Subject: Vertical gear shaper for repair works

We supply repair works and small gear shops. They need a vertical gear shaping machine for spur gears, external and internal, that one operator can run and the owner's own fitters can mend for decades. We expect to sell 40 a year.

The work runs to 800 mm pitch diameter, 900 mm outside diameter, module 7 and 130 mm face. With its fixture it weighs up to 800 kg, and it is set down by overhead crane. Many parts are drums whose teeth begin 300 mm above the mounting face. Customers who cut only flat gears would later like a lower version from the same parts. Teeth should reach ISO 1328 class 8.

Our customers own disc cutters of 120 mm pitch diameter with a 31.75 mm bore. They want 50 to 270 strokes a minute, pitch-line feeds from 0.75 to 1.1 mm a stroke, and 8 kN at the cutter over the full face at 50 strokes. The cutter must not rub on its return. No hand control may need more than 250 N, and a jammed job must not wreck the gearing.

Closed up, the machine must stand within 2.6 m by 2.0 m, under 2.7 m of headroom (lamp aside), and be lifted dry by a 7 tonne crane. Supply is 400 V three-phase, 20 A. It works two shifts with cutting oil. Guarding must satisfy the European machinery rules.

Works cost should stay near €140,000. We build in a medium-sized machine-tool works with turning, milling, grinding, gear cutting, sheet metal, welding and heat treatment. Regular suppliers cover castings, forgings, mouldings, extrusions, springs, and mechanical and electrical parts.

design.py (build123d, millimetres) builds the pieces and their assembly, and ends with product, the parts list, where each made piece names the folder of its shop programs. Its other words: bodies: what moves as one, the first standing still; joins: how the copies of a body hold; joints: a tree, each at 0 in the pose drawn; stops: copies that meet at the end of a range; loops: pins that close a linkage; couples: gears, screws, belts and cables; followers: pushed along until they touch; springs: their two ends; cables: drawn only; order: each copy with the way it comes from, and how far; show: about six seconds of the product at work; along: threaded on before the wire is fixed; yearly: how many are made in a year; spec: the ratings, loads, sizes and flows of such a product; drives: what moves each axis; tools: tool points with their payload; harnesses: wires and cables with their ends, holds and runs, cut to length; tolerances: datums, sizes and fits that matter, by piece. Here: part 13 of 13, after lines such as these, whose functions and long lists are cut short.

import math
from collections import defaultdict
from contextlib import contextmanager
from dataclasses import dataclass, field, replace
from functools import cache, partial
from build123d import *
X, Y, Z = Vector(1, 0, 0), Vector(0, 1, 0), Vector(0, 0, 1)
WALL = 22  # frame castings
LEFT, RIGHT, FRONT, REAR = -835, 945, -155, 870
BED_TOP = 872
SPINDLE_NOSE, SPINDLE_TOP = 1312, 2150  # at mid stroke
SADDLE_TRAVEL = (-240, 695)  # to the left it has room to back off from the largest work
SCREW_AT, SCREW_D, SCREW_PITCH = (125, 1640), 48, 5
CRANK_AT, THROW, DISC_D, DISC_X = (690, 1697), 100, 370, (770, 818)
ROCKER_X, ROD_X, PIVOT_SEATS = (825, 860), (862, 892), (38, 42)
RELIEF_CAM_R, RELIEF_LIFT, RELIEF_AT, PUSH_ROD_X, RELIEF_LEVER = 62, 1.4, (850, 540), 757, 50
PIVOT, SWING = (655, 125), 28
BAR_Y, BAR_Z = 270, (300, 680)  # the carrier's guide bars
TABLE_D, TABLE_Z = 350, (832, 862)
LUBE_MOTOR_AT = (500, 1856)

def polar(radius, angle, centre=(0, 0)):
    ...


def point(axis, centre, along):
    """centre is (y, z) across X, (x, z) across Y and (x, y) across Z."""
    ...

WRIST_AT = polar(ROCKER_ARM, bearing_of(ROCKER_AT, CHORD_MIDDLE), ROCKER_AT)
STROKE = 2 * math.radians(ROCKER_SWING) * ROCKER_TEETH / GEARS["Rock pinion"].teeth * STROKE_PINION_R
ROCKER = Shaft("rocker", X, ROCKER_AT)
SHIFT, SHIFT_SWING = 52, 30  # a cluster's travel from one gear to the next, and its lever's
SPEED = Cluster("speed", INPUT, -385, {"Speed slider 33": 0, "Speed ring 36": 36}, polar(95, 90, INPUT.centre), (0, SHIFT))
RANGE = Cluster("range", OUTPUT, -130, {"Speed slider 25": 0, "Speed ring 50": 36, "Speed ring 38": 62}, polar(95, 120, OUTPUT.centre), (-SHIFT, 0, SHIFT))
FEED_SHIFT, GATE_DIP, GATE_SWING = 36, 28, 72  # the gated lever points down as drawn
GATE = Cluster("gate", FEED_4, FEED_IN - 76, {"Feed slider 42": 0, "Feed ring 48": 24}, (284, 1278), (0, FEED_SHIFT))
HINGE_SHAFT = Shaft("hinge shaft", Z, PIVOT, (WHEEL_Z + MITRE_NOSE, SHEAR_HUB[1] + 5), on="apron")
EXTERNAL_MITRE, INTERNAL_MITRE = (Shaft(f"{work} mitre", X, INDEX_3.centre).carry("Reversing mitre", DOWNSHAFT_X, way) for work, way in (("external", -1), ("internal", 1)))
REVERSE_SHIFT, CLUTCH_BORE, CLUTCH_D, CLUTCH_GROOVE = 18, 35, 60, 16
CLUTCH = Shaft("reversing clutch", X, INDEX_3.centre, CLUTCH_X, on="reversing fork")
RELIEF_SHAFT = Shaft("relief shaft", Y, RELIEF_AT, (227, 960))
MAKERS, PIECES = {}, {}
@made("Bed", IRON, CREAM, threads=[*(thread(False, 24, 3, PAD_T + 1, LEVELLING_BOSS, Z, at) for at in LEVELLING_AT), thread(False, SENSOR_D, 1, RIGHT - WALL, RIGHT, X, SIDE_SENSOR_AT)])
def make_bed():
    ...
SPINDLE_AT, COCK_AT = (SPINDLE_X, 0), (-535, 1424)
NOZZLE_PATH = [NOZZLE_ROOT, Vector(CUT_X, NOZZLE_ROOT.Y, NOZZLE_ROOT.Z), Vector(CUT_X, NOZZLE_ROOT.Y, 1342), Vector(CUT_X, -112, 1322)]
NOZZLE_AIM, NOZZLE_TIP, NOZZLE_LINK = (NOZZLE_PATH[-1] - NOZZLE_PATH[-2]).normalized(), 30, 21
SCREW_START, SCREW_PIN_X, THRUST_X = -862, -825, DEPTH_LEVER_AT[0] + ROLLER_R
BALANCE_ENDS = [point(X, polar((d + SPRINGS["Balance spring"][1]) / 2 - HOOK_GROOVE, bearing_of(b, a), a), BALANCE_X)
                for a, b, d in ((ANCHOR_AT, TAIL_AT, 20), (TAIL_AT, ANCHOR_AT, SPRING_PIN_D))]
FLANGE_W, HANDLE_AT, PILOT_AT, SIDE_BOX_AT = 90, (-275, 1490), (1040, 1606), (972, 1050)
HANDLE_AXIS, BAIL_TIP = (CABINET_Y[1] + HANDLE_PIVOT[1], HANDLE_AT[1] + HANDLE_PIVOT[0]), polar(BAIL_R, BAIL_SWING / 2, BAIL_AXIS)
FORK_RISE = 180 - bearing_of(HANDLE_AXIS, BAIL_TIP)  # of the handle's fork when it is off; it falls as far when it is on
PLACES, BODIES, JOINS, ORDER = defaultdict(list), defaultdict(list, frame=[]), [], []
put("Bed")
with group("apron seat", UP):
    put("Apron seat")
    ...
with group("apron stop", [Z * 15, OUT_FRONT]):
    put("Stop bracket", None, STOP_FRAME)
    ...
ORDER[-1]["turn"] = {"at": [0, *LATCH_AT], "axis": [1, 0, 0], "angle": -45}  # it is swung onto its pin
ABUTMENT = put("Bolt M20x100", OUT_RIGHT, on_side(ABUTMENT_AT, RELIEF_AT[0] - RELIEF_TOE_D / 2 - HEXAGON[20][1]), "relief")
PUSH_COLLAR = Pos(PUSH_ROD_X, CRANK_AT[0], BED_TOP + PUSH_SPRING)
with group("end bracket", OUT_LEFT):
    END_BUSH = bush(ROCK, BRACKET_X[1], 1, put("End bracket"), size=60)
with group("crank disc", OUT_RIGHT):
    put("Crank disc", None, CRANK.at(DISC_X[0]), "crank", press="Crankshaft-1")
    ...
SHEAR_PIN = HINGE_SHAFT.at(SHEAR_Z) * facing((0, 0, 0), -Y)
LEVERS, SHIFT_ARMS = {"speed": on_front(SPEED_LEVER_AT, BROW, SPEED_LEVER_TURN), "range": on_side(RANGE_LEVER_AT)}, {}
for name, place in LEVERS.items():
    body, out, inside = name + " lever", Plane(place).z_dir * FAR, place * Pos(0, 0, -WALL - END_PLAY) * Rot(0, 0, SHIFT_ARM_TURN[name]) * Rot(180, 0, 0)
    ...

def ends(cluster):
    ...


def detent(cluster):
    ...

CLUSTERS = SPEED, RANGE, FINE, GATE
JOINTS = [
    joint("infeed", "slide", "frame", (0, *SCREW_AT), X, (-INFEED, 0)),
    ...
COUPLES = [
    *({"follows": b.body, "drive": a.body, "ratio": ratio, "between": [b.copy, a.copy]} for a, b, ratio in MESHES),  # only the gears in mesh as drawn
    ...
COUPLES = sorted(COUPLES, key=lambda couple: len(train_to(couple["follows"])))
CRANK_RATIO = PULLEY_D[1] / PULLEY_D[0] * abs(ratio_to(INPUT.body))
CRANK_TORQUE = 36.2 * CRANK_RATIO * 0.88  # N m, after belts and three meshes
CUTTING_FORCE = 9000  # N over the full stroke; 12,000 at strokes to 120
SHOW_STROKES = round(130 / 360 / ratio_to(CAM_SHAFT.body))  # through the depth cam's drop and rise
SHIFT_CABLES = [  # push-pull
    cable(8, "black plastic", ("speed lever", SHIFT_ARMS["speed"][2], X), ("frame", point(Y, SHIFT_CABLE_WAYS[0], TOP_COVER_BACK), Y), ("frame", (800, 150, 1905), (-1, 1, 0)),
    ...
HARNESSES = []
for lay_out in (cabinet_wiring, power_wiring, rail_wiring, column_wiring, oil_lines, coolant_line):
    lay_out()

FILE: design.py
if __name__ == "__main__":
    shapes = {name: MAKERS[name]() for name in PLACES}
    assembly = Compound(children=[
        *[place * shapes["Bed"] for place in PLACES["Bed"]],  # Bed
        *[place * shapes["Magnet mount"] for place in PLACES["Magnet mount"]],  # Magnet mount
        *[place * shapes["Levelling pad"] for place in PLACES["Levelling pad"]],  # Levelling pad
        *[place * shapes["Set screw M24x110"] for place in PLACES["Set screw M24x110"]],  # Set screw M24x110
        *[place * shapes["Nut M24"] for place in PLACES["Nut M24"]],  # Nut M24
        *[place * shapes["Pin 20x40"] for place in PLACES["Pin 20x40"]],  # Pin 20x40
        *[place * shapes["Track"] for place in PLACES["Track"]],  # Track
        *[place * shapes["Cap screw M6x16"] for place in PLACES["Cap screw M6x16"]],  # Cap screw M6x16
        *[place * shapes["Apron seat"] for place in PLACES["Apron seat"]],  # Apron seat
        *[place * shapes["Latch pin"] for place in PLACES["Latch pin"]],  # Latch pin
        *[place * shapes["Set screw M8x25"] for place in PLACES["Set screw M8x25"]],  # Set screw M8x25
        *[place * shapes["Wear plate"] for place in PLACES["Wear plate"]],  # Wear plate
        *[place * shapes["Cap screw M16x45"] for place in PLACES["Cap screw M16x45"]],  # Cap screw M16x45
        *[place * shapes["Carrier"] for place in PLACES["Carrier"]],  # Carrier
        *[place * shapes["Bush 25"] for place in PLACES["Bush 25"]],  # Bush 25
        *[place * shapes["Carrier bush"] for place in PLACES["Carrier bush"]],  # Carrier bush
        *[place * shapes["Apron"] for place in PLACES["Apron"]],  # Apron
        *[place * shapes["Worm eccentric"] for place in PLACES["Worm eccentric"]],  # Worm eccentric
        *[place * shapes["Hinge sleeve"] for place in PLACES["Hinge sleeve"]],  # Hinge sleeve
        *[place * shapes["Hinge shaft"] for place in PLACES["Hinge shaft"]],  # Hinge shaft
        *[place * shapes["Mitre gear"] for place in PLACES["Mitre gear"]],  # Mitre gear
        *[place * shapes["Pin 8x45"] for place in PLACES["Pin 8x45"]],  # Pin 8x45
        *[place * shapes["Apron shaft"] for place in PLACES["Apron shaft"]],  # Apron shaft
        *[place * shapes["Table worm"] for place in PLACES["Table worm"]],  # Table worm
        *[place * shapes["Thrust housing washer"] for place in PLACES["Thrust housing washer"]],  # Thrust housing washer
        *[place * shapes["Thrust shaft washer"] for place in PLACES["Thrust shaft washer"]],  # Thrust shaft washer
        *[place * shapes["Table worm shaft"] for place in PLACES["Table worm shaft"]],  # Table worm shaft
        *[place * shapes["Worm adjuster"] for place in PLACES["Worm adjuster"]],  # Worm adjuster
        *[place * shapes["Worm lock nut"] for place in PLACES["Worm lock nut"]],  # Worm lock nut
        *[place * shapes["Quill"] for place in PLACES["Quill"]],  # Quill
        *[place * shapes["Cap screw M12x30"] for place in PLACES["Cap screw M12x30"]],  # Cap screw M12x30
        *[place * shapes["Thrust ring"] for place in PLACES["Thrust ring"]],  # Thrust ring
        *[place * shapes["Table wheel"] for place in PLACES["Table wheel"]],  # Table wheel
        *[place * shapes["Work spindle"] for place in PLACES["Work spindle"]],  # Work spindle
        *[place * shapes["Drip sleeve"] for place in PLACES["Drip sleeve"]],  # Drip sleeve
        *[place * shapes["Wheel clamp ring"] for place in PLACES["Wheel clamp ring"]],  # Wheel clamp ring
        *[place * shapes["Cap screw M10x30"] for place in PLACES["Cap screw M10x30"]],  # Cap screw M10x30
        *[place * shapes["Wheel cover"] for place in PLACES["Wheel cover"]],  # Wheel cover
        *[place * shapes["Oil well tube"] for place in PLACES["Oil well tube"]],  # Oil well tube
        *[place * shapes["Oil plug"] for place in PLACES["Oil plug"]],  # Oil plug
        *[place * shapes["Cap screw M8x20"] for place in PLACES["Cap screw M8x20"]],  # Cap screw M8x20
        *[place * shapes["Trunnion"] for place in PLACES["Trunnion"]],  # Trunnion
        *[place * shapes["Cap screw M10x40"] for place in PLACES["Cap screw M10x40"]],  # Cap screw M10x40
        *[place * shapes["Notice plate"] for place in PLACES["Notice plate"]],  # Notice plate
        *[place * shapes["Button screw M4x8"] for place in PLACES["Button screw M4x8"]],  # Button screw M4x8
        *[place * shapes["Knuckle cover"] for place in PLACES["Knuckle cover"]],  # Knuckle cover
        *[place * shapes["Outrigger"] for place in PLACES["Outrigger"]],  # Outrigger
        *[place * shapes["Cap screw M16x140"] for place in PLACES["Cap screw M16x140"]],  # Cap screw M16x140
        *[place * shapes["Apron roller"] for place in PLACES["Apron roller"]],  # Apron roller
        *[place * shapes["Needle bearing"] for place in PLACES["Needle bearing"]],  # Needle bearing
        *[place * shapes["Apron roller pin"] for place in PLACES["Apron roller pin"]],  # Apron roller pin
        *[place * shapes["Carrier cap"] for place in PLACES["Carrier cap"]],  # Carrier cap
        *[place * shapes["Shear gear"] for place in PLACES["Shear gear"]],  # Shear gear
        *[place * shapes["Shaft circlip"] for place in PLACES["Shaft circlip"]],  # Shaft circlip
        *[place * shapes["Lever shaft"] for place in PLACES["Lever shaft"]],  # Lever shaft
        *[place * shapes["Relief spring"] for place in PLACES["Relief spring"]],  # Relief spring
        *[place * shapes["Guide bar"] for place in PLACES["Guide bar"]],  # Guide bar
        *[place * shapes["Stop bracket"] for place in PLACES["Stop bracket"]],  # Stop bracket
        *[place * shapes["Nut M16"] for place in PLACES["Nut M16"]],  # Nut M16
        *[place * shapes["Apron lever"] for place in PLACES["Apron lever"]],  # Apron lever
        *[place * shapes["Latch lever"] for place in PLACES["Latch lever"]],  # Latch lever
        *[place * shapes["Latch hook"] for place in PLACES["Latch hook"]],  # Latch hook
        *[place * shapes["Latch rod"] for place in PLACES["Latch rod"]],  # Latch rod
        *[place * shapes["Pan stay"] for place in PLACES["Pan stay"]],  # Pan stay
        *[place * shapes["Pan"] for place in PLACES["Pan"]],  # Pan
        *[place * shapes["Table seal"] for place in PLACES["Table seal"]],  # Table seal
        *[place * shapes["Pan cap"] for place in PLACES["Pan cap"]],  # Pan cap
        *[place * shapes["Pan handle"] for place in PLACES["Pan handle"]],  # Pan handle
        *[place * shapes["Table"] for place in PLACES["Table"]],  # Table
        *[place * shapes["Nut M20"] for place in PLACES["Nut M20"]],  # Nut M20
        *[place * shapes["Bolt M20x100"] for place in PLACES["Bolt M20x100"]],  # Bolt M20x100
        *[place * shapes["Rod bush"] for place in PLACES["Rod bush"]],  # Rod bush
        *[place * shapes["Relief lever"] for place in PLACES["Relief lever"]],  # Relief lever
        *[place * shapes["Relief arm"] for place in PLACES["Relief arm"]],  # Relief arm
        *[place * shapes["Relief shaft"] for place in PLACES["Relief shaft"]],  # Relief shaft
        *[place * shapes["Key 14x9x80"] for place in PLACES["Key 14x9x80"]],  # Key 14x9x80
        *[place * shapes["Push rod"] for place in PLACES["Push rod"]],  # Push rod
        *[place * shapes["Push rod spring"] for place in PLACES["Push rod spring"]],  # Push rod spring
        *[place * shapes["Collar"] for place in PLACES["Collar"]],  # Collar
        *[place * shapes["Oil strainer"] for place in PLACES["Oil strainer"]],  # Oil strainer
        *[place * shapes["Cap screw M8x25"] for place in PLACES["Cap screw M8x25"]],  # Cap screw M8x25
        *[place * shapes["Oil manifold"] for place in PLACES["Oil manifold"]],  # Oil manifold
        *[place * shapes["Oil gauge"] for place in PLACES["Oil gauge"]],  # Oil gauge
        *[place * shapes["Line filter"] for place in PLACES["Line filter"]],  # Line filter
        *[place * shapes["Oil regulator"] for place in PLACES["Oil regulator"]],  # Oil regulator
        *[place * shapes["Cap screw M8x40"] for place in PLACES["Cap screw M8x40"]],  # Cap screw M8x40
        *[place * shapes["Riser"] for place in PLACES["Riser"]],  # Riser
        *[place * shapes["Splash sheet"] for place in PLACES["Splash sheet"]],  # Splash sheet
        *[place * shapes["Riser shaft"] for place in PLACES["Riser shaft"]],  # Riser shaft
        *[place * shapes["Hinge gear"] for place in PLACES["Hinge gear"]],  # Hinge gear
        *[place * shapes["Bolt M20x80"] for place in PLACES["Bolt M20x80"]],  # Bolt M20x80
        *[place * shapes["Rail"] for place in PLACES["Rail"]],  # Rail
        *[place * shapes["Sight glass"] for place in PLACES["Sight glass"]],  # Sight glass
        *[place * shapes["Filler breather"] for place in PLACES["Filler breather"]],  # Filler breather
        *[place * shapes["Lower way"] for place in PLACES["Lower way"]],  # Lower way
        *[place * shapes["Upper way"] for place in PLACES["Upper way"]],  # Upper way
        *[place * shapes["Bush 60"] for place in PLACES["Bush 60"]],  # Bush 60
        *[place * shapes["Take-off wheel"] for place in PLACES["Take-off wheel"]],  # Take-off wheel
        *[place * shapes["Idler pinion"] for place in PLACES["Idler pinion"]],  # Idler pinion
        *[place * shapes["Idler shaft"] for place in PLACES["Idler shaft"]],  # Idler shaft
        *[place * shapes["Feed plate"] for place in PLACES["Feed plate"]],  # Feed plate
        *[place * shapes["Drip pipe"] for place in PLACES["Drip pipe"]],  # Drip pipe
        *[place * shapes["Feed lay shaft"] for place in PLACES["Feed lay shaft"]],  # Feed lay shaft
        *[place * shapes["Feed gear 55"] for place in PLACES["Feed gear 55"]],  # Feed gear 55
        *[place * shapes["Feed gear 47"] for place in PLACES["Feed gear 47"]],  # Feed gear 47
        *[place * shapes["Feed gear 66"] for place in PLACES["Feed gear 66"]],  # Feed gear 66
        *[place * shapes["Feed gear 60"] for place in PLACES["Feed gear 60"]],  # Feed gear 60
        *[place * shapes["Feed slider shaft"] for place in PLACES["Feed slider shaft"]],  # Feed slider shaft
        *[place * shapes["Key 8x7x63"] for place in PLACES["Key 8x7x63"]],  # Key 8x7x63
        *[place * shapes["Feed slider 25"] for place in PLACES["Feed slider 25"]],  # Feed slider 25
        *[place * shapes["Feed ring 33"] for place in PLACES["Feed ring 33"]],  # Feed ring 33
        *[place * shapes["Feed output shaft"] for place in PLACES["Feed output shaft"]],  # Feed output shaft
        *[place * shapes["Feed slider 42"] for place in PLACES["Feed slider 42"]],  # Feed slider 42
        *[place * shapes["Feed ring 48"] for place in PLACES["Feed ring 48"]],  # Feed ring 48
        *[place * shapes["Feed fork"] for place in PLACES["Feed fork"]],  # Feed fork
        *[place * shapes["Feed shift rod"] for place in PLACES["Feed shift rod"]],  # Feed shift rod
        *[place * shapes["Detent"] for place in PLACES["Detent"]],  # Detent
        *[place * shapes["Detent ball"] for place in PLACES["Detent ball"]],  # Detent ball
        *[place * shapes["Feed input shaft"] for place in PLACES["Feed input shaft"]],  # Feed input shaft
        *[place * shapes["Feed wheel"] for place in PLACES["Feed wheel"]],  # Feed wheel
        *[place * shapes["Gate fork"] for place in PLACES["Gate fork"]],  # Gate fork
        *[place * shapes["Feed lever"] for place in PLACES["Feed lever"]],  # Feed lever
        *[place * shapes["Gate shift rod"] for place in PLACES["Gate shift rod"]],  # Gate shift rod
        *[place * shapes["Feed cap"] for place in PLACES["Feed cap"]],  # Feed cap
        *[place * shapes["Oil divider"] for place in PLACES["Oil divider"]],  # Oil divider
        *[place * shapes["Key 6x6x16"] for place in PLACES["Key 6x6x16"]],  # Key 6x6x16
        *[place * shapes["Pick-off gear 96"] for place in PLACES["Pick-off gear 96"]],  # Pick-off gear 96
        *[place * shapes["Pick-off gear 72"] for place in PLACES["Pick-off gear 72"]],  # Pick-off gear 72
        *[place * shapes["Column"] for place in PLACES["Column"]],  # Column
        *[place * shapes["Depth lever"] for place in PLACES["Depth lever"]],  # Depth lever
        *[place * shapes["Cam roller"] for place in PLACES["Cam roller"]],  # Cam roller
        *[place * shapes["Cam roller pin"] for place in PLACES["Cam roller pin"]],  # Cam roller pin
        *[place * shapes["Depth lever pin"] for place in PLACES["Depth lever pin"]],  # Depth lever pin
        *[place * shapes["Cam wheel"] for place in PLACES["Cam wheel"]],  # Cam wheel
        *[place * shapes["Pin 12x30"] for place in PLACES["Pin 12x30"]],  # Pin 12x30
        *[place * shapes["Depth cam"] for place in PLACES["Depth cam"]],  # Depth cam
        *[place * shapes["Cam shaft"] for place in PLACES["Cam shaft"]],  # Cam shaft
        *[place * shapes["Sensor"] for place in PLACES["Sensor"]],  # Sensor
        *[place * shapes["Sensor nut"] for place in PLACES["Sensor nut"]],  # Sensor nut
        *[place * shapes["Cycle dial"] for place in PLACES["Cycle dial"]],  # Cycle dial
        *[place * shapes["Pin 6x10"] for place in PLACES["Pin 6x10"]],  # Pin 6x10
        *[place * shapes["Cam gear"] for place in PLACES["Cam gear"]],  # Cam gear
        *[place * shapes["Cam worm"] for place in PLACES["Cam worm"]],  # Cam worm
        *[place * shapes["Cam worm shaft"] for place in PLACES["Cam worm shaft"]],  # Cam worm shaft
        *[place * shapes["Cam pinion"] for place in PLACES["Cam pinion"]],  # Cam pinion
        *[place * shapes["Clutch sleeve"] for place in PLACES["Clutch sleeve"]],  # Clutch sleeve
        *[place * shapes["Reversing clutch"] for place in PLACES["Reversing clutch"]],  # Reversing clutch
        *[place * shapes["Pin 8x70"] for place in PLACES["Pin 8x70"]],  # Pin 8x70
        *[place * shapes["Reversing mitre"] for place in PLACES["Reversing mitre"]],  # Reversing mitre
        *[place * shapes["Reversing fork"] for place in PLACES["Reversing fork"]],  # Reversing fork
        *[place * shapes["Index output shaft"] for place in PLACES["Index output shaft"]],  # Index output shaft
        *[place * shapes["Roll pin 8x32"] for place in PLACES["Roll pin 8x32"]],  # Roll pin 8x32
        *[place * shapes["Reversing screw"] for place in PLACES["Reversing screw"]],  # Reversing screw
        *[place * shapes["Downshaft"] for place in PLACES["Downshaft"]],  # Downshaft
        *[place * shapes["Index input shaft"] for place in PLACES["Index input shaft"]],  # Index input shaft
        *[place * shapes["Index plate"] for place in PLACES["Index plate"]],  # Index plate
        *[place * shapes["Reversing knob"] for place in PLACES["Reversing knob"]],  # Reversing knob
        *[place * shapes["Quadrant"] for place in PLACES["Quadrant"]],  # Quadrant
        *[place * shapes["Key 6x6x36"] for place in PLACES["Key 6x6x36"]],  # Key 6x6x36
        *[place * shapes["Index gear 60"] for place in PLACES["Index gear 60"]],  # Index gear 60
        *[place * shapes["Index spacer"] for place in PLACES["Index spacer"]],  # Index spacer
        *[place * shapes["Stud sleeve"] for place in PLACES["Stud sleeve"]],  # Stud sleeve
        *[place * shapes["Key 6x4x36"] for place in PLACES["Key 6x4x36"]],  # Key 6x4x36
        *[place * shapes["Index gear 36"] for place in PLACES["Index gear 36"]],  # Index gear 36
        *[place * shapes["Index gear 72"] for place in PLACES["Index gear 72"]],  # Index gear 72
        *[place * shapes["Index stud"] for place in PLACES["Index stud"]],  # Index stud
        *[place * shapes["Index gear 48"] for place in PLACES["Index gear 48"]],  # Index gear 48
        *[place * shapes["Saddle"] for place in PLACES["Saddle"]],  # Saddle
        *[place * shapes["Spindle bush"] for place in PLACES["Spindle bush"]],  # Spindle bush
        *[place * shapes["Spindle wiper"] for place in PLACES["Spindle wiper"]],  # Spindle wiper
        *[place * shapes["Way wiper"] for place in PLACES["Way wiper"]],  # Way wiper
        *[place * shapes["Upper spindle bush"] for place in PLACES["Upper spindle bush"]],  # Upper spindle bush
        *[place * shapes["Rock bush"] for place in PLACES["Rock bush"]],  # Rock bush
        *[place * shapes["Saddle nut"] for place in PLACES["Saddle nut"]],  # Saddle nut
        *[place * shapes["Saddle lock nut"] for place in PLACES["Saddle lock nut"]],  # Saddle lock nut
        *[place * shapes["Setting shaft"] for place in PLACES["Setting shaft"]],  # Setting shaft
        *[place * shapes["Saddle dial"] for place in PLACES["Saddle dial"]],  # Saddle dial
        *[place * shapes["Cutter spindle"] for place in PLACES["Cutter spindle"]],  # Cutter spindle
        *[place * shapes["Stroke pinion"] for place in PLACES["Stroke pinion"]],  # Stroke pinion
        *[place * shapes["Gib"] for place in PLACES["Gib"]],  # Gib
        *[place * shapes["Keeper"] for place in PLACES["Keeper"]],  # Keeper
        *[place * shapes["Hose coupling"] for place in PLACES["Hose coupling"]],  # Hose coupling
        *[place * shapes["Guide sleeve"] for place in PLACES["Guide sleeve"]],  # Guide sleeve
        *[place * shapes["Key 12x8x32"] for place in PLACES["Key 12x8x32"]],  # Key 12x8x32
        *[place * shapes["Head"] for place in PLACES["Head"]],  # Head
        *[place * shapes["Cap screw M12x45"] for place in PLACES["Cap screw M12x45"]],  # Cap screw M12x45
        *[place * shapes["Worm seal"] for place in PLACES["Worm seal"]],  # Worm seal
        *[place * shapes["Cutter wheel"] for place in PLACES["Cutter wheel"]],  # Cutter wheel
        *[place * shapes["Cutter worm"] for place in PLACES["Cutter worm"]],  # Cutter worm
        *[place * shapes["Worm thrust washer"] for place in PLACES["Worm thrust washer"]],  # Worm thrust washer
        *[place * shapes["Cutter worm shaft"] for place in PLACES["Cutter worm shaft"]],  # Cutter worm shaft
        *[place * shapes["Key 18x11x50"] for place in PLACES["Key 18x11x50"]],  # Key 18x11x50
        *[place * shapes["Guide"] for place in PLACES["Guide"]],  # Guide
        *[place * shapes["Guide washer"] for place in PLACES["Guide washer"]],  # Guide washer
        *[place * shapes["Guide ring"] for place in PLACES["Guide ring"]],  # Guide ring
        *[place * shapes["Cap screw M6x25"] for place in PLACES["Cap screw M6x25"]],  # Cap screw M6x25
        *[place * shapes["Oil spout"] for place in PLACES["Oil spout"]],  # Oil spout
        *[place * shapes["Ram oil meter"] for place in PLACES["Ram oil meter"]],  # Ram oil meter
        *[place * shapes["Mitre case"] for place in PLACES["Mitre case"]],  # Mitre case
        *[place * shapes["Sliding mitre"] for place in PLACES["Sliding mitre"]],  # Sliding mitre
        *[place * shapes["Mitre lock nut"] for place in PLACES["Mitre lock nut"]],  # Mitre lock nut
        *[place * shapes["Rock pinion"] for place in PLACES["Rock pinion"]],  # Rock pinion
        *[place * shapes["Rock shaft"] for place in PLACES["Rock shaft"]],  # Rock shaft
        *[place * shapes["Pin 16x95"] for place in PLACES["Pin 16x95"]],  # Pin 16x95
        *[place * shapes["Lead screw"] for place in PLACES["Lead screw"]],  # Lead screw
        *[place * shapes["Thrust collar"] for place in PLACES["Thrust collar"]],  # Thrust collar
        *[place * shapes["Return spring"] for place in PLACES["Return spring"]],  # Return spring
        *[place * shapes["End bracket"] for place in PLACES["End bracket"]],  # End bracket
        *[place * shapes["Pin 10x55"] for place in PLACES["Pin 10x55"]],  # Pin 10x55
        *[place * shapes["Feed shaft"] for place in PLACES["Feed shaft"]],  # Feed shaft
        *[place * shapes["Mitre housing"] for place in PLACES["Mitre housing"]],  # Mitre housing
        *[place * shapes["Upshaft"] for place in PLACES["Upshaft"]],  # Upshaft
        *[place * shapes["Housing lid"] for place in PLACES["Housing lid"]],  # Housing lid
        *[place * shapes["Housing cap"] for place in PLACES["Housing cap"]],  # Housing cap
        *[place * shapes["Bull gear"] for place in PLACES["Bull gear"]],  # Bull gear
        *[place * shapes["Take-off pinion"] for place in PLACES["Take-off pinion"]],  # Take-off pinion
        *[place * shapes["Crank collar"] for place in PLACES["Crank collar"]],  # Crank collar
        *[place * shapes["Crankshaft"] for place in PLACES["Crankshaft"]],  # Crankshaft
        *[place * shapes["Rocker"] for place in PLACES["Rocker"]],  # Rocker
        *[place * shapes["Rocker hub"] for place in PLACES["Rocker hub"]],  # Rocker hub
        *[place * shapes["Grease nipple"] for place in PLACES["Grease nipple"]],  # Grease nipple
        *[place * shapes["Wrist pin"] for place in PLACES["Wrist pin"]],  # Wrist pin
        *[place * shapes["Oil jet 70"] for place in PLACES["Oil jet 70"]],  # Oil jet 70
        *[place * shapes["Oil jet 155"] for place in PLACES["Oil jet 155"]],  # Oil jet 155
        *[place * shapes["Roller head"] for place in PLACES["Roller head"]],  # Roller head
        *[place * shapes["Follower stud"] for place in PLACES["Follower stud"]],  # Follower stud
        *[place * shapes["Follower roller"] for place in PLACES["Follower roller"]],  # Follower roller
        *[place * shapes["Spring pin"] for place in PLACES["Spring pin"]],  # Spring pin
        *[place * shapes["Pivot spacer"] for place in PLACES["Pivot spacer"]],  # Pivot spacer
        *[place * shapes["Rocker pivot"] for place in PLACES["Rocker pivot"]],  # Rocker pivot
        *[place * shapes["Crank disc"] for place in PLACES["Crank disc"]],  # Crank disc
        *[place * shapes["Relief cam"] for place in PLACES["Relief cam"]],  # Relief cam
        *[place * shapes["Crank nut"] for place in PLACES["Crank nut"]],  # Crank nut
        *[place * shapes["Rod screw"] for place in PLACES["Rod screw"]],  # Rod screw
        *[place * shapes["Left-hand nut"] for place in PLACES["Left-hand nut"]],  # Left-hand nut
        *[place * shapes["Crank eye"] for place in PLACES["Crank eye"]],  # Crank eye
        *[place * shapes["Wrist eye"] for place in PLACES["Wrist eye"]],  # Wrist eye
        *[place * shapes["Crank pin"] for place in PLACES["Crank pin"]],  # Crank pin
        *[place * shapes["Throw screw"] for place in PLACES["Throw screw"]],  # Throw screw
        *[place * shapes["Throw block"] for place in PLACES["Throw block"]],  # Throw block
        *[place * shapes["Thick washer"] for place in PLACES["Thick washer"]],  # Thick washer
        *[place * shapes["Spring anchor"] for place in PLACES["Spring anchor"]],  # Spring anchor
        *[place * shapes["Balance spring"] for place in PLACES["Balance spring"]],  # Balance spring
        *[place * shapes["Suction strainer"] for place in PLACES["Suction strainer"]],  # Suction strainer
        *[place * shapes["Lubricating pump"] for place in PLACES["Lubricating pump"]],  # Lubricating pump
        *[place * shapes["Gland M16"] for place in PLACES["Gland M16"]],  # Gland M16
        *[place * shapes["Left bearing plate"] for place in PLACES["Left bearing plate"]],  # Left bearing plate
        *[place * shapes["Lay shaft"] for place in PLACES["Lay shaft"]],  # Lay shaft
        *[place * shapes["Lay gear 39"] for place in PLACES["Lay gear 39"]],  # Lay gear 39
        *[place * shapes["Lay gear 36"] for place in PLACES["Lay gear 36"]],  # Lay gear 36
        *[place * shapes["Lay gear 47"] for place in PLACES["Lay gear 47"]],  # Lay gear 47
        *[place * shapes["Lay gear 22"] for place in PLACES["Lay gear 22"]],  # Lay gear 22
        *[place * shapes["Lay gear 34"] for place in PLACES["Lay gear 34"]],  # Lay gear 34
        *[place * shapes["Input shaft"] for place in PLACES["Input shaft"]],  # Input shaft
        *[place * shapes["Speed slider 33"] for place in PLACES["Speed slider 33"]],  # Speed slider 33
        *[place * shapes["Speed ring 36"] for place in PLACES["Speed ring 36"]],  # Speed ring 36
        *[place * shapes["Pinion shaft"] for place in PLACES["Pinion shaft"]],  # Pinion shaft
        *[place * shapes["Key 10x8x180"] for place in PLACES["Key 10x8x180"]],  # Key 10x8x180
        *[place * shapes["Speed slider 25"] for place in PLACES["Speed slider 25"]],  # Speed slider 25
        *[place * shapes["Speed ring 50"] for place in PLACES["Speed ring 50"]],  # Speed ring 50
        *[place * shapes["Speed ring 38"] for place in PLACES["Speed ring 38"]],  # Speed ring 38
        *[place * shapes["Bull pinion"] for place in PLACES["Bull pinion"]],  # Bull pinion
        *[place * shapes["Bearing inner"] for place in PLACES["Bearing inner"]],  # Bearing inner
        *[place * shapes["Bearing outer"] for place in PLACES["Bearing outer"]],  # Bearing outer
        *[place * shapes["Speed fork"] for place in PLACES["Speed fork"]],  # Speed fork
        *[place * shapes["Speed shift rod"] for place in PLACES["Speed shift rod"]],  # Speed shift rod
        *[place * shapes["Right bearing plate"] for place in PLACES["Right bearing plate"]],  # Right bearing plate
        *[place * shapes["Spray pipe"] for place in PLACES["Spray pipe"]],  # Spray pipe
        *[place * shapes["Pulley spacer"] for place in PLACES["Pulley spacer"]],  # Pulley spacer
        *[place * shapes["Key 8x7x40"] for place in PLACES["Key 8x7x40"]],  # Key 8x7x40
        *[place * shapes["Box pulley"] for place in PLACES["Box pulley"]],  # Box pulley
        *[place * shapes["Pulley washer"] for place in PLACES["Pulley washer"]],  # Pulley washer
        *[place * shapes["Speed box lid"] for place in PLACES["Speed box lid"]],  # Speed box lid
        *[place * shapes["Jack stud"] for place in PLACES["Jack stud"]],  # Jack stud
        *[place * shapes["Motor plate"] for place in PLACES["Motor plate"]],  # Motor plate
        *[place * shapes["Main motor"] for place in PLACES["Main motor"]],  # Main motor
        *[place * shapes["Main motor shaft"] for place in PLACES["Main motor shaft"]],  # Main motor shaft
        *[place * shapes["Motor pulley"] for place in PLACES["Motor pulley"]],  # Motor pulley
        *[place * shapes["Gland M20"] for place in PLACES["Gland M20"]],  # Gland M20
        *[place * shapes["Belt"] for place in PLACES["Belt"]],  # Belt
        *[place * shapes["Belt guard"] for place in PLACES["Belt guard"]],  # Belt guard
        *[place * shapes["Cutter"] for place in PLACES["Cutter"]],  # Cutter
        *[place * shapes["Hood"] for place in PLACES["Hood"]],  # Hood
        *[place * shapes["Hood window"] for place in PLACES["Hood window"]],  # Hood window
        *[place * shapes["Hood window frame"] for place in PLACES["Hood window frame"]],  # Hood window frame
        *[place * shapes["Button screw M5x12"] for place in PLACES["Button screw M5x12"]],  # Button screw M5x12
        *[place * shapes["Nut cover"] for place in PLACES["Nut cover"]],  # Nut cover
        *[place * shapes["Name plate"] for place in PLACES["Name plate"]],  # Name plate
        *[place * shapes["Warning plate"] for place in PLACES["Warning plate"]],  # Warning plate
        *[place * shapes["Data plate"] for place in PLACES["Data plate"]],  # Data plate
        *[place * shapes["Head plate"] for place in PLACES["Head plate"]],  # Head plate
        *[place * shapes["Shear pin"] for place in PLACES["Shear pin"]],  # Shear pin
        *[place * shapes["Coolant elbow"] for place in PLACES["Coolant elbow"]],  # Coolant elbow
        *[place * shapes["Coolant cock"] for place in PLACES["Coolant cock"]],  # Coolant cock
        *[place * shapes["Cock lever"] for place in PLACES["Cock lever"]],  # Cock lever
        *[place * shapes["Coolant nipple"] for place in PLACES["Coolant nipple"]],  # Coolant nipple
        *[place * shapes["Coolant nozzle"] for place in PLACES["Coolant nozzle"]],  # Coolant nozzle
        *[place * shapes["Shift arm"] for place in PLACES["Shift arm"]],  # Shift arm
        *[place * shapes["Speed lever"] for place in PLACES["Speed lever"]],  # Speed lever
        *[place * shapes["Range lever"] for place in PLACES["Range lever"]],  # Range lever
        *[place * shapes["Ball knob"] for place in PLACES["Ball knob"]],  # Ball knob
        *[place * shapes["Speed chart"] for place in PLACES["Speed chart"]],  # Speed chart
        *[place * shapes["Rock shaft cap"] for place in PLACES["Rock shaft cap"]],  # Rock shaft cap
        *[place * shapes["Side cap"] for place in PLACES["Side cap"]],  # Side cap
        *[place * shapes["Terminal strip"] for place in PLACES["Terminal strip"]],  # Terminal strip
        *[place * shapes["Button screw M4x25"] for place in PLACES["Button screw M4x25"]],  # Button screw M4x25
        *[place * shapes["Junction box"] for place in PLACES["Junction box"]],  # Junction box
        *[place * shapes["Column lid"] for place in PLACES["Column lid"]],  # Column lid
        *[place * shapes["Work lamp"] for place in PLACES["Work lamp"]],  # Work lamp
        *[place * shapes["Lamp lower arm"] for place in PLACES["Lamp lower arm"]],  # Lamp lower arm
        *[place * shapes["Lamp middle arm"] for place in PLACES["Lamp middle arm"]],  # Lamp middle arm
        *[place * shapes["Lamp upper arm"] for place in PLACES["Lamp upper arm"]],  # Lamp upper arm
        *[place * shapes["Lamp shade"] for place in PLACES["Lamp shade"]],  # Lamp shade
        *[place * shapes["Rocker guard"] for place in PLACES["Rocker guard"]],  # Rocker guard
        *[place * shapes["Top cover"] for place in PLACES["Top cover"]],  # Top cover
        *[place * shapes["Frame leaf 150"] for place in PLACES["Frame leaf 150"]],  # Frame leaf 150
        *[place * shapes["Door leaf 150"] for place in PLACES["Door leaf 150"]],  # Door leaf 150
        *[place * shapes["Button screw M5x8"] for place in PLACES["Button screw M5x8"]],  # Button screw M5x8

        *[place * shapes["Dial door"] for place in PLACES["Dial door"]],  # Dial door
        *[place * shapes["Dial window"] for place in PLACES["Dial window"]],  # Dial window
        *[place * shapes["Door knob"] for place in PLACES["Door knob"]],  # Door knob
        *[place * shapes["Door magnet"] for place in PLACES["Door magnet"]],  # Door magnet
        *[place * shapes["Cut selector"] for place in PLACES["Cut selector"]],  # Cut selector
        *[place * shapes["Panel box"] for place in PLACES["Panel box"]],  # Panel box
        *[place * shapes["Panel"] for place in PLACES["Panel"]],  # Panel
        *[place * shapes["Push button"] for place in PLACES["Push button"]],  # Push button
        *[place * shapes["Legend plate"] for place in PLACES["Legend plate"]],  # Legend plate
        *[place * shapes["Bezel ring"] for place in PLACES["Bezel ring"]],  # Bezel ring
        *[place * shapes["Blank plug"] for place in PLACES["Blank plug"]],  # Blank plug
        *[place * shapes["Selector"] for place in PLACES["Selector"]],  # Selector
        *[place * shapes["Stop switch"] for place in PLACES["Stop switch"]],  # Stop switch
        *[place * shapes["Stop legend"] for place in PLACES["Stop legend"]],  # Stop legend
        *[place * shapes["Stop head"] for place in PLACES["Stop head"]],  # Stop head
        *[place * shapes["Latch guard"] for place in PLACES["Latch guard"]],  # Latch guard
        *[place * shapes["Frame leaf 400"] for place in PLACES["Frame leaf 400"]],  # Frame leaf 400
        *[place * shapes["Door leaf 400"] for place in PLACES["Door leaf 400"]],  # Door leaf 400
        *[place * shapes["Shoulder cover"] for place in PLACES["Shoulder cover"]],  # Shoulder cover
        *[place * shapes["Oiler base"] for place in PLACES["Oiler base"]],  # Oiler base
        *[place * shapes["Oiler pipe"] for place in PLACES["Oiler pipe"]],  # Oiler pipe
        *[place * shapes["Oiler rod"] for place in PLACES["Oiler rod"]],  # Oiler rod
        *[place * shapes["Jar gasket"] for place in PLACES["Jar gasket"]],  # Jar gasket
        *[place * shapes["Oiler jar"] for place in PLACES["Oiler jar"]],  # Oiler jar
        *[place * shapes["Oiler top"] for place in PLACES["Oiler top"]],  # Oiler top
        *[place * shapes["Nut M8"] for place in PLACES["Nut M8"]],  # Nut M8
        *[place * shapes["Chip basket"] for place in PLACES["Chip basket"]],  # Chip basket
        *[place * shapes["Coolant pump"] for place in PLACES["Coolant pump"]],  # Coolant pump
        *[place * shapes["Wireway"] for place in PLACES["Wireway"]],  # Wireway
        *[place * shapes["Wireway top"] for place in PLACES["Wireway top"]],  # Wireway top
        *[place * shapes["Wireway end"] for place in PLACES["Wireway end"]],  # Wireway end
        *[place * shapes["Cabinet"] for place in PLACES["Cabinet"]],  # Cabinet
        *[place * shapes["Cabinet corner"] for place in PLACES["Cabinet corner"]],  # Cabinet corner
        *[place * shapes["Cabinet front"] for place in PLACES["Cabinet front"]],  # Cabinet front
        *[place * shapes["Side box"] for place in PLACES["Side box"]],  # Side box
        *[place * shapes["Side box corner"] for place in PLACES["Side box corner"]],  # Side box corner
        *[place * shapes["Conduit nipple"] for place in PLACES["Conduit nipple"]],  # Conduit nipple
        *[place * shapes["Lifting lug"] for place in PLACES["Lifting lug"]],  # Lifting lug
        *[place * shapes["Plate spacer"] for place in PLACES["Plate spacer"]],  # Plate spacer
        *[place * shapes["Clinch nut"] for place in PLACES["Clinch nut"]],  # Clinch nut
        *[place * shapes["Pilot lamp"] for place in PLACES["Pilot lamp"]],  # Pilot lamp
        *[place * shapes["Switchgear plate"] for place in PLACES["Switchgear plate"]],  # Switchgear plate
        *[place * shapes["Transformer"] for place in PLACES["Transformer"]],  # Transformer
        *[place * shapes["Starter"] for place in PLACES["Starter"]],  # Starter
        *[place * shapes["Relay"] for place in PLACES["Relay"]],  # Relay
        *[place * shapes["Timer"] for place in PLACES["Timer"]],  # Timer
        *[place * shapes["Control fuse"] for place in PLACES["Control fuse"]],  # Control fuse
        *[place * shapes["Earth bar"] for place in PLACES["Earth bar"]],  # Earth bar
        *[place * shapes["Terminal row"] for place in PLACES["Terminal row"]],  # Terminal row
        *[place * shapes["Isolator"] for place in PLACES["Isolator"]],  # Isolator
        *[place * shapes["Isolator crossbar"] for place in PLACES["Isolator crossbar"]],  # Isolator crossbar
        *[place * shapes["Tall duct"] for place in PLACES["Tall duct"]],  # Tall duct
        *[place * shapes["Short duct"] for place in PLACES["Short duct"]],  # Short duct
        *[place * shapes["Relay duct"] for place in PLACES["Relay duct"]],  # Relay duct
        *[place * shapes["Long duct"] for place in PLACES["Long duct"]],  # Long duct
        *[place * shapes["Isolator bail"] for place in PLACES["Isolator bail"]],  # Isolator bail
        *[place * shapes["Isolator handle"] for place in PLACES["Isolator handle"]],  # Isolator handle
        *[place * shapes["Isolator lever"] for place in PLACES["Isolator lever"]],  # Isolator lever
        *[place * shapes["Lock nut M20"] for place in PLACES["Lock nut M20"]],  # Lock nut M20
        *[place * shapes["Grommet"] for place in PLACES["Grommet"]],  # Grommet
        *[place * shapes["Tie mount"] for place in PLACES["Tie mount"]],  # Tie mount
        *[place * shapes["Counter cover"] for place in PLACES["Counter cover"]],  # Counter cover
        *[place * shapes["Counter"] for place in PLACES["Counter"]],  # Counter
        *[place * shapes["Lower cover"] for place in PLACES["Lower cover"]],  # Lower cover
        *[place * shapes["Valve block"] for place in PLACES["Valve block"]],  # Valve block
        *[place * shapes["Valve pipe"] for place in PLACES["Valve pipe"]],  # Valve pipe
        *[place * shapes["Gate plate"] for place in PLACES["Gate plate"]],  # Gate plate
        *[place * shapes["Rotary switch"] for place in PLACES["Rotary switch"]],  # Rotary switch
        *[place * shapes["Index cover"] for place in PLACES["Index cover"]],  # Index cover
        *[place * shapes["Crank door"] for place in PLACES["Crank door"]],  # Crank door
        *[place * shapes["Sensor target"] for place in PLACES["Sensor target"]],  # Sensor target
        *[place * shapes["Latch housing"] for place in PLACES["Latch housing"]],  # Latch housing
        *[place * shapes["Latch insert"] for place in PLACES["Latch insert"]],  # Latch insert
        *[place * shapes["Latch cam"] for place in PLACES["Latch cam"]],  # Latch cam
        *[place * shapes["Junction lid"] for place in PLACES["Junction lid"]],  # Junction lid
        *[place * shapes["Side door"] for place in PLACES["Side door"]],  # Side door
        *[place * shapes["Side window"] for place in PLACES["Side window"]],  # Side window
        *[place * shapes["Rear cover"] for place in PLACES["Rear cover"]],  # Rear cover
        *[place * shapes["Feed door"] for place in PLACES["Feed door"]],  # Feed door
        *[place * shapes["Door gasket"] for place in PLACES["Door gasket"]],  # Door gasket
        *[place * shapes["Cabinet door"] for place in PLACES["Cabinet door"]],  # Cabinet door
        *[place * shapes["Drawing pocket"] for place in PLACES["Drawing pocket"]],  # Drawing pocket
    ])

product = {
    "name": "Vertical gear shaper, 36 inch, with riser",
    "yearly": 40,

    "pieces": PIECES,
    "bodies": BODIES,
    "joins": JOINS,
    "joints": JOINTS,
    "couples": COUPLES,
    "loops": [{"between": ["rod", ROCKER.body], "at": [sum(ROD_X) / 2, *WRIST_AT], "axis": [1, 0, 0]},
              {"between": ["shear gear", HINGE_SHAFT.body], "at": list((SHEAR_PIN * Pos(0, 0, 18)).position), "axis": list(Plane(SHEAR_PIN).z_dir)},
              {"between": ["isolator lever", "isolator"], "type": "slot", "at": [HANDLE_AT[0], *BAIL_TIP], "axis": [1, 0, 0], "along": [0, *polar(1, -FORK_RISE)]}],
    "followers": [
        {"joint": "push rod", "between": ["Follower roller-1", "Relief cam-1"], "toward": 1},
        {"joint": RELIEF_SHAFT.body, "between": ["Relief arm-1", "Push rod-1"], "toward": 1},
        {"joint": "relief", "between": [ABUTMENT, "Relief lever-1"], "toward": 1},
        {"joint": "depth lever", "between": ["Cam roller-1", "Depth cam-1"], "toward": -1},
        {"joint": "infeed", "between": ["Thrust collar-1", "Depth lever-1"], "toward": -1},
        *({"joint": c.name + " ball", "between": detent(c), "toward": 1} for c in CLUSTERS),
    ],
    "stops": [
        {"joint": "apron", "at": 0, "between": ["Apron-1", JAW_PLATE]},
        {"joint": "apron", "at": SWING, "between": ["Outrigger-1", APRON_STOP]},
        {"joint": "latch", "at": 0, "between": ["Latch hook-1", LATCH_PIN]},
        {"joint": "saddle", "at": SADDLE_TRAVEL[0], "between": ["Saddle-1", END_BUSH]},
        {"joint": "saddle", "at": SADDLE_TRAVEL[1], "between": ["Saddle-1", "Rail-1"]},
        *({"joint": CLUTCH.on, "at": at, "between": ["Reversing clutch-1", s.copy]} for at, s in ((0, EXTERNAL_MITRE), (REVERSE_SHIFT, INTERNAL_MITRE))),
        {"joint": "throw", "at": 0, "between": ["Crank nut-1", THROW_STOP]},
        {"joint": "throw", "at": -THROW, "between": ["Crank nut-1", "Crank disc-1"]},
        *({"joint": "gate fork", "at": at, "between": ["Feed lever-1", "Gate plate-1"]} for at in ends(GATE)),
        *({"joint": "feed lever", "at": at, "between": ["Feed lever-1", "Gate plate-1"]} for at in (-GATE_SWING, 0)),
        *({"joint": c.name + " lever", "at": move * SHIFT_SWING / SHIFT, "between": [f"{c.name.title()} lever-1", SHIFT_ARMS[c.name][1]]} for c in (SPEED, RANGE) for move in ends(c)),
    ],
    "springs": [
        {"copy": "Balance spring-1", "from": ["frame", list(BALANCE_ENDS[0])], "to": [ROCKER.body, list(BALANCE_ENDS[1])]},
        {"copy": "Relief spring-1", "from": ["frame", [560, BAR_Y, 490]], "to": ["relief", [660, BAR_Y, 490]]},
        {"copy": "Push rod spring-1", "from": ["frame", [PUSH_ROD_X, CRANK_AT[0], BED_TOP]], "to": ["push rod", list(PUSH_COLLAR.position)]},
        {"copy": "Return spring-1", "from": ["infeed", [THRUST_X + 20, *SCREW_AT]], "to": ["frame", [RIGHT - WALL + 5, *SCREW_AT]]},
    ],
    "drives": [{"joint": "crank", "by": ["Main motor-1", "Main motor shaft-1"], "rated": round(CRANK_TORQUE), "peak": round(2.2 * CRANK_TORQUE),
                "speed": round(1450 * 6 / CRANK_RATIO), "brake": False}],
    "tools": [{"on": "Table-1", "at": [0, 0, TABLE_Z[1]], "payload_kg": 900}, {"on": "Cutter spindle-1", "at": [*SPINDLE_AT, SPINDLE_NOSE], "payload_kg": 10}],
    # Supply: 400 V, three phases, 16 A, to the fused isolator (harness Supply); the transformer gives 24 V, fused at 6 A.
    # Starter 1: main motor, 11.5 A (Main motor). Starter 2: lubricating pump, 1.5 A (Oil pump). Starter 3: coolant pump, 1.1 A (Column).
    # Relays 1, 2 and 8: the sensors of crank door (Column), feed door (Feed side) and side door (Column). Relays 3 and 4: control on, and run (Panel).
    # Relay 5: the cycle sensor (Column). Relay 6: the counter (Feed side, Stroke sensor). Relay 7: coolant with the cycle.
    # The stop button (Panel) drops all three starters. Lamp, 1.7 A (Lamp), and metering pumps, 1.7 A (Column), run on 24 V.
    "harnesses": [dict(harness) for harness in HARNESSES],
    "cables": SHIFT_CABLES,
    "order": ORDER,
    "show": [
        {"move": {"saddle": 150}, "seconds": 0.8},
        {"move": {"crank": 3 * 360}, "seconds": 2.4, "steady": True},
        {"move": {"crank": SHOW_STROKES * 360}, "seconds": 2, "steady": True},
        {"move": {"latch": -45}, "seconds": 0.4},
        {"move": {"apron lever": SWING - 1}, "seconds": 1.2},
    ],
    "tolerances": {"together": [["Bed", "Riser"], ["Riser", "Rail"], ["Riser", "Column"], ["Saddle", "Head"]]},  # frame and head are aligned, then their dowel holes are reamed through each joint
    "spec": {
        "grams": 6_000_000,
        "size": [2350, 1720, None], "volts": 400, "watts": 6500,  # over the lamp; the motors' ratings and the 24 V loads
        "mates": [["Panel-1", "30 hole"], ["Motor plate-1", "IEC 132S base"], ["Rail-1", "IEC 80 B5 bell", [LUBE_MOTOR_AT[0], REAR, LUBE_MOTOR_AT[1]], [0, 1, 0]],
                  ["Motor pulley-1", "keyed hub 38"], ["Pick-off gear 96-1", "keyed hub 20"]],
        "work": [{"drive": "crank", "by": "motor", "out": "stroke", "travel": round(STROKE), "newtons": CUTTING_FORCE, "rated": 1000 * round(CRANK_TORQUE)}],
        "flows": [{"of": "cutting oil", "bar": 1.5, "in": list(point(Y, COCK_AT, 80)), "out": list(NOZZLE_PATH[-1] + NOZZLE_AIM * (NOZZLE_TIP - 4)),
                   "open": {"coolant cock": 0}, "shut": {"coolant cock": 90}, "bore": 10}],
        "loads": [{"on": "Cutter-1", "newtons": CUTTING_FORCE, "way": [0, 0, 1]}, {"on": "Table-1", "newtons": 9000 + CUTTING_FORCE, "way": [0, 0, -1]}],
    },
}
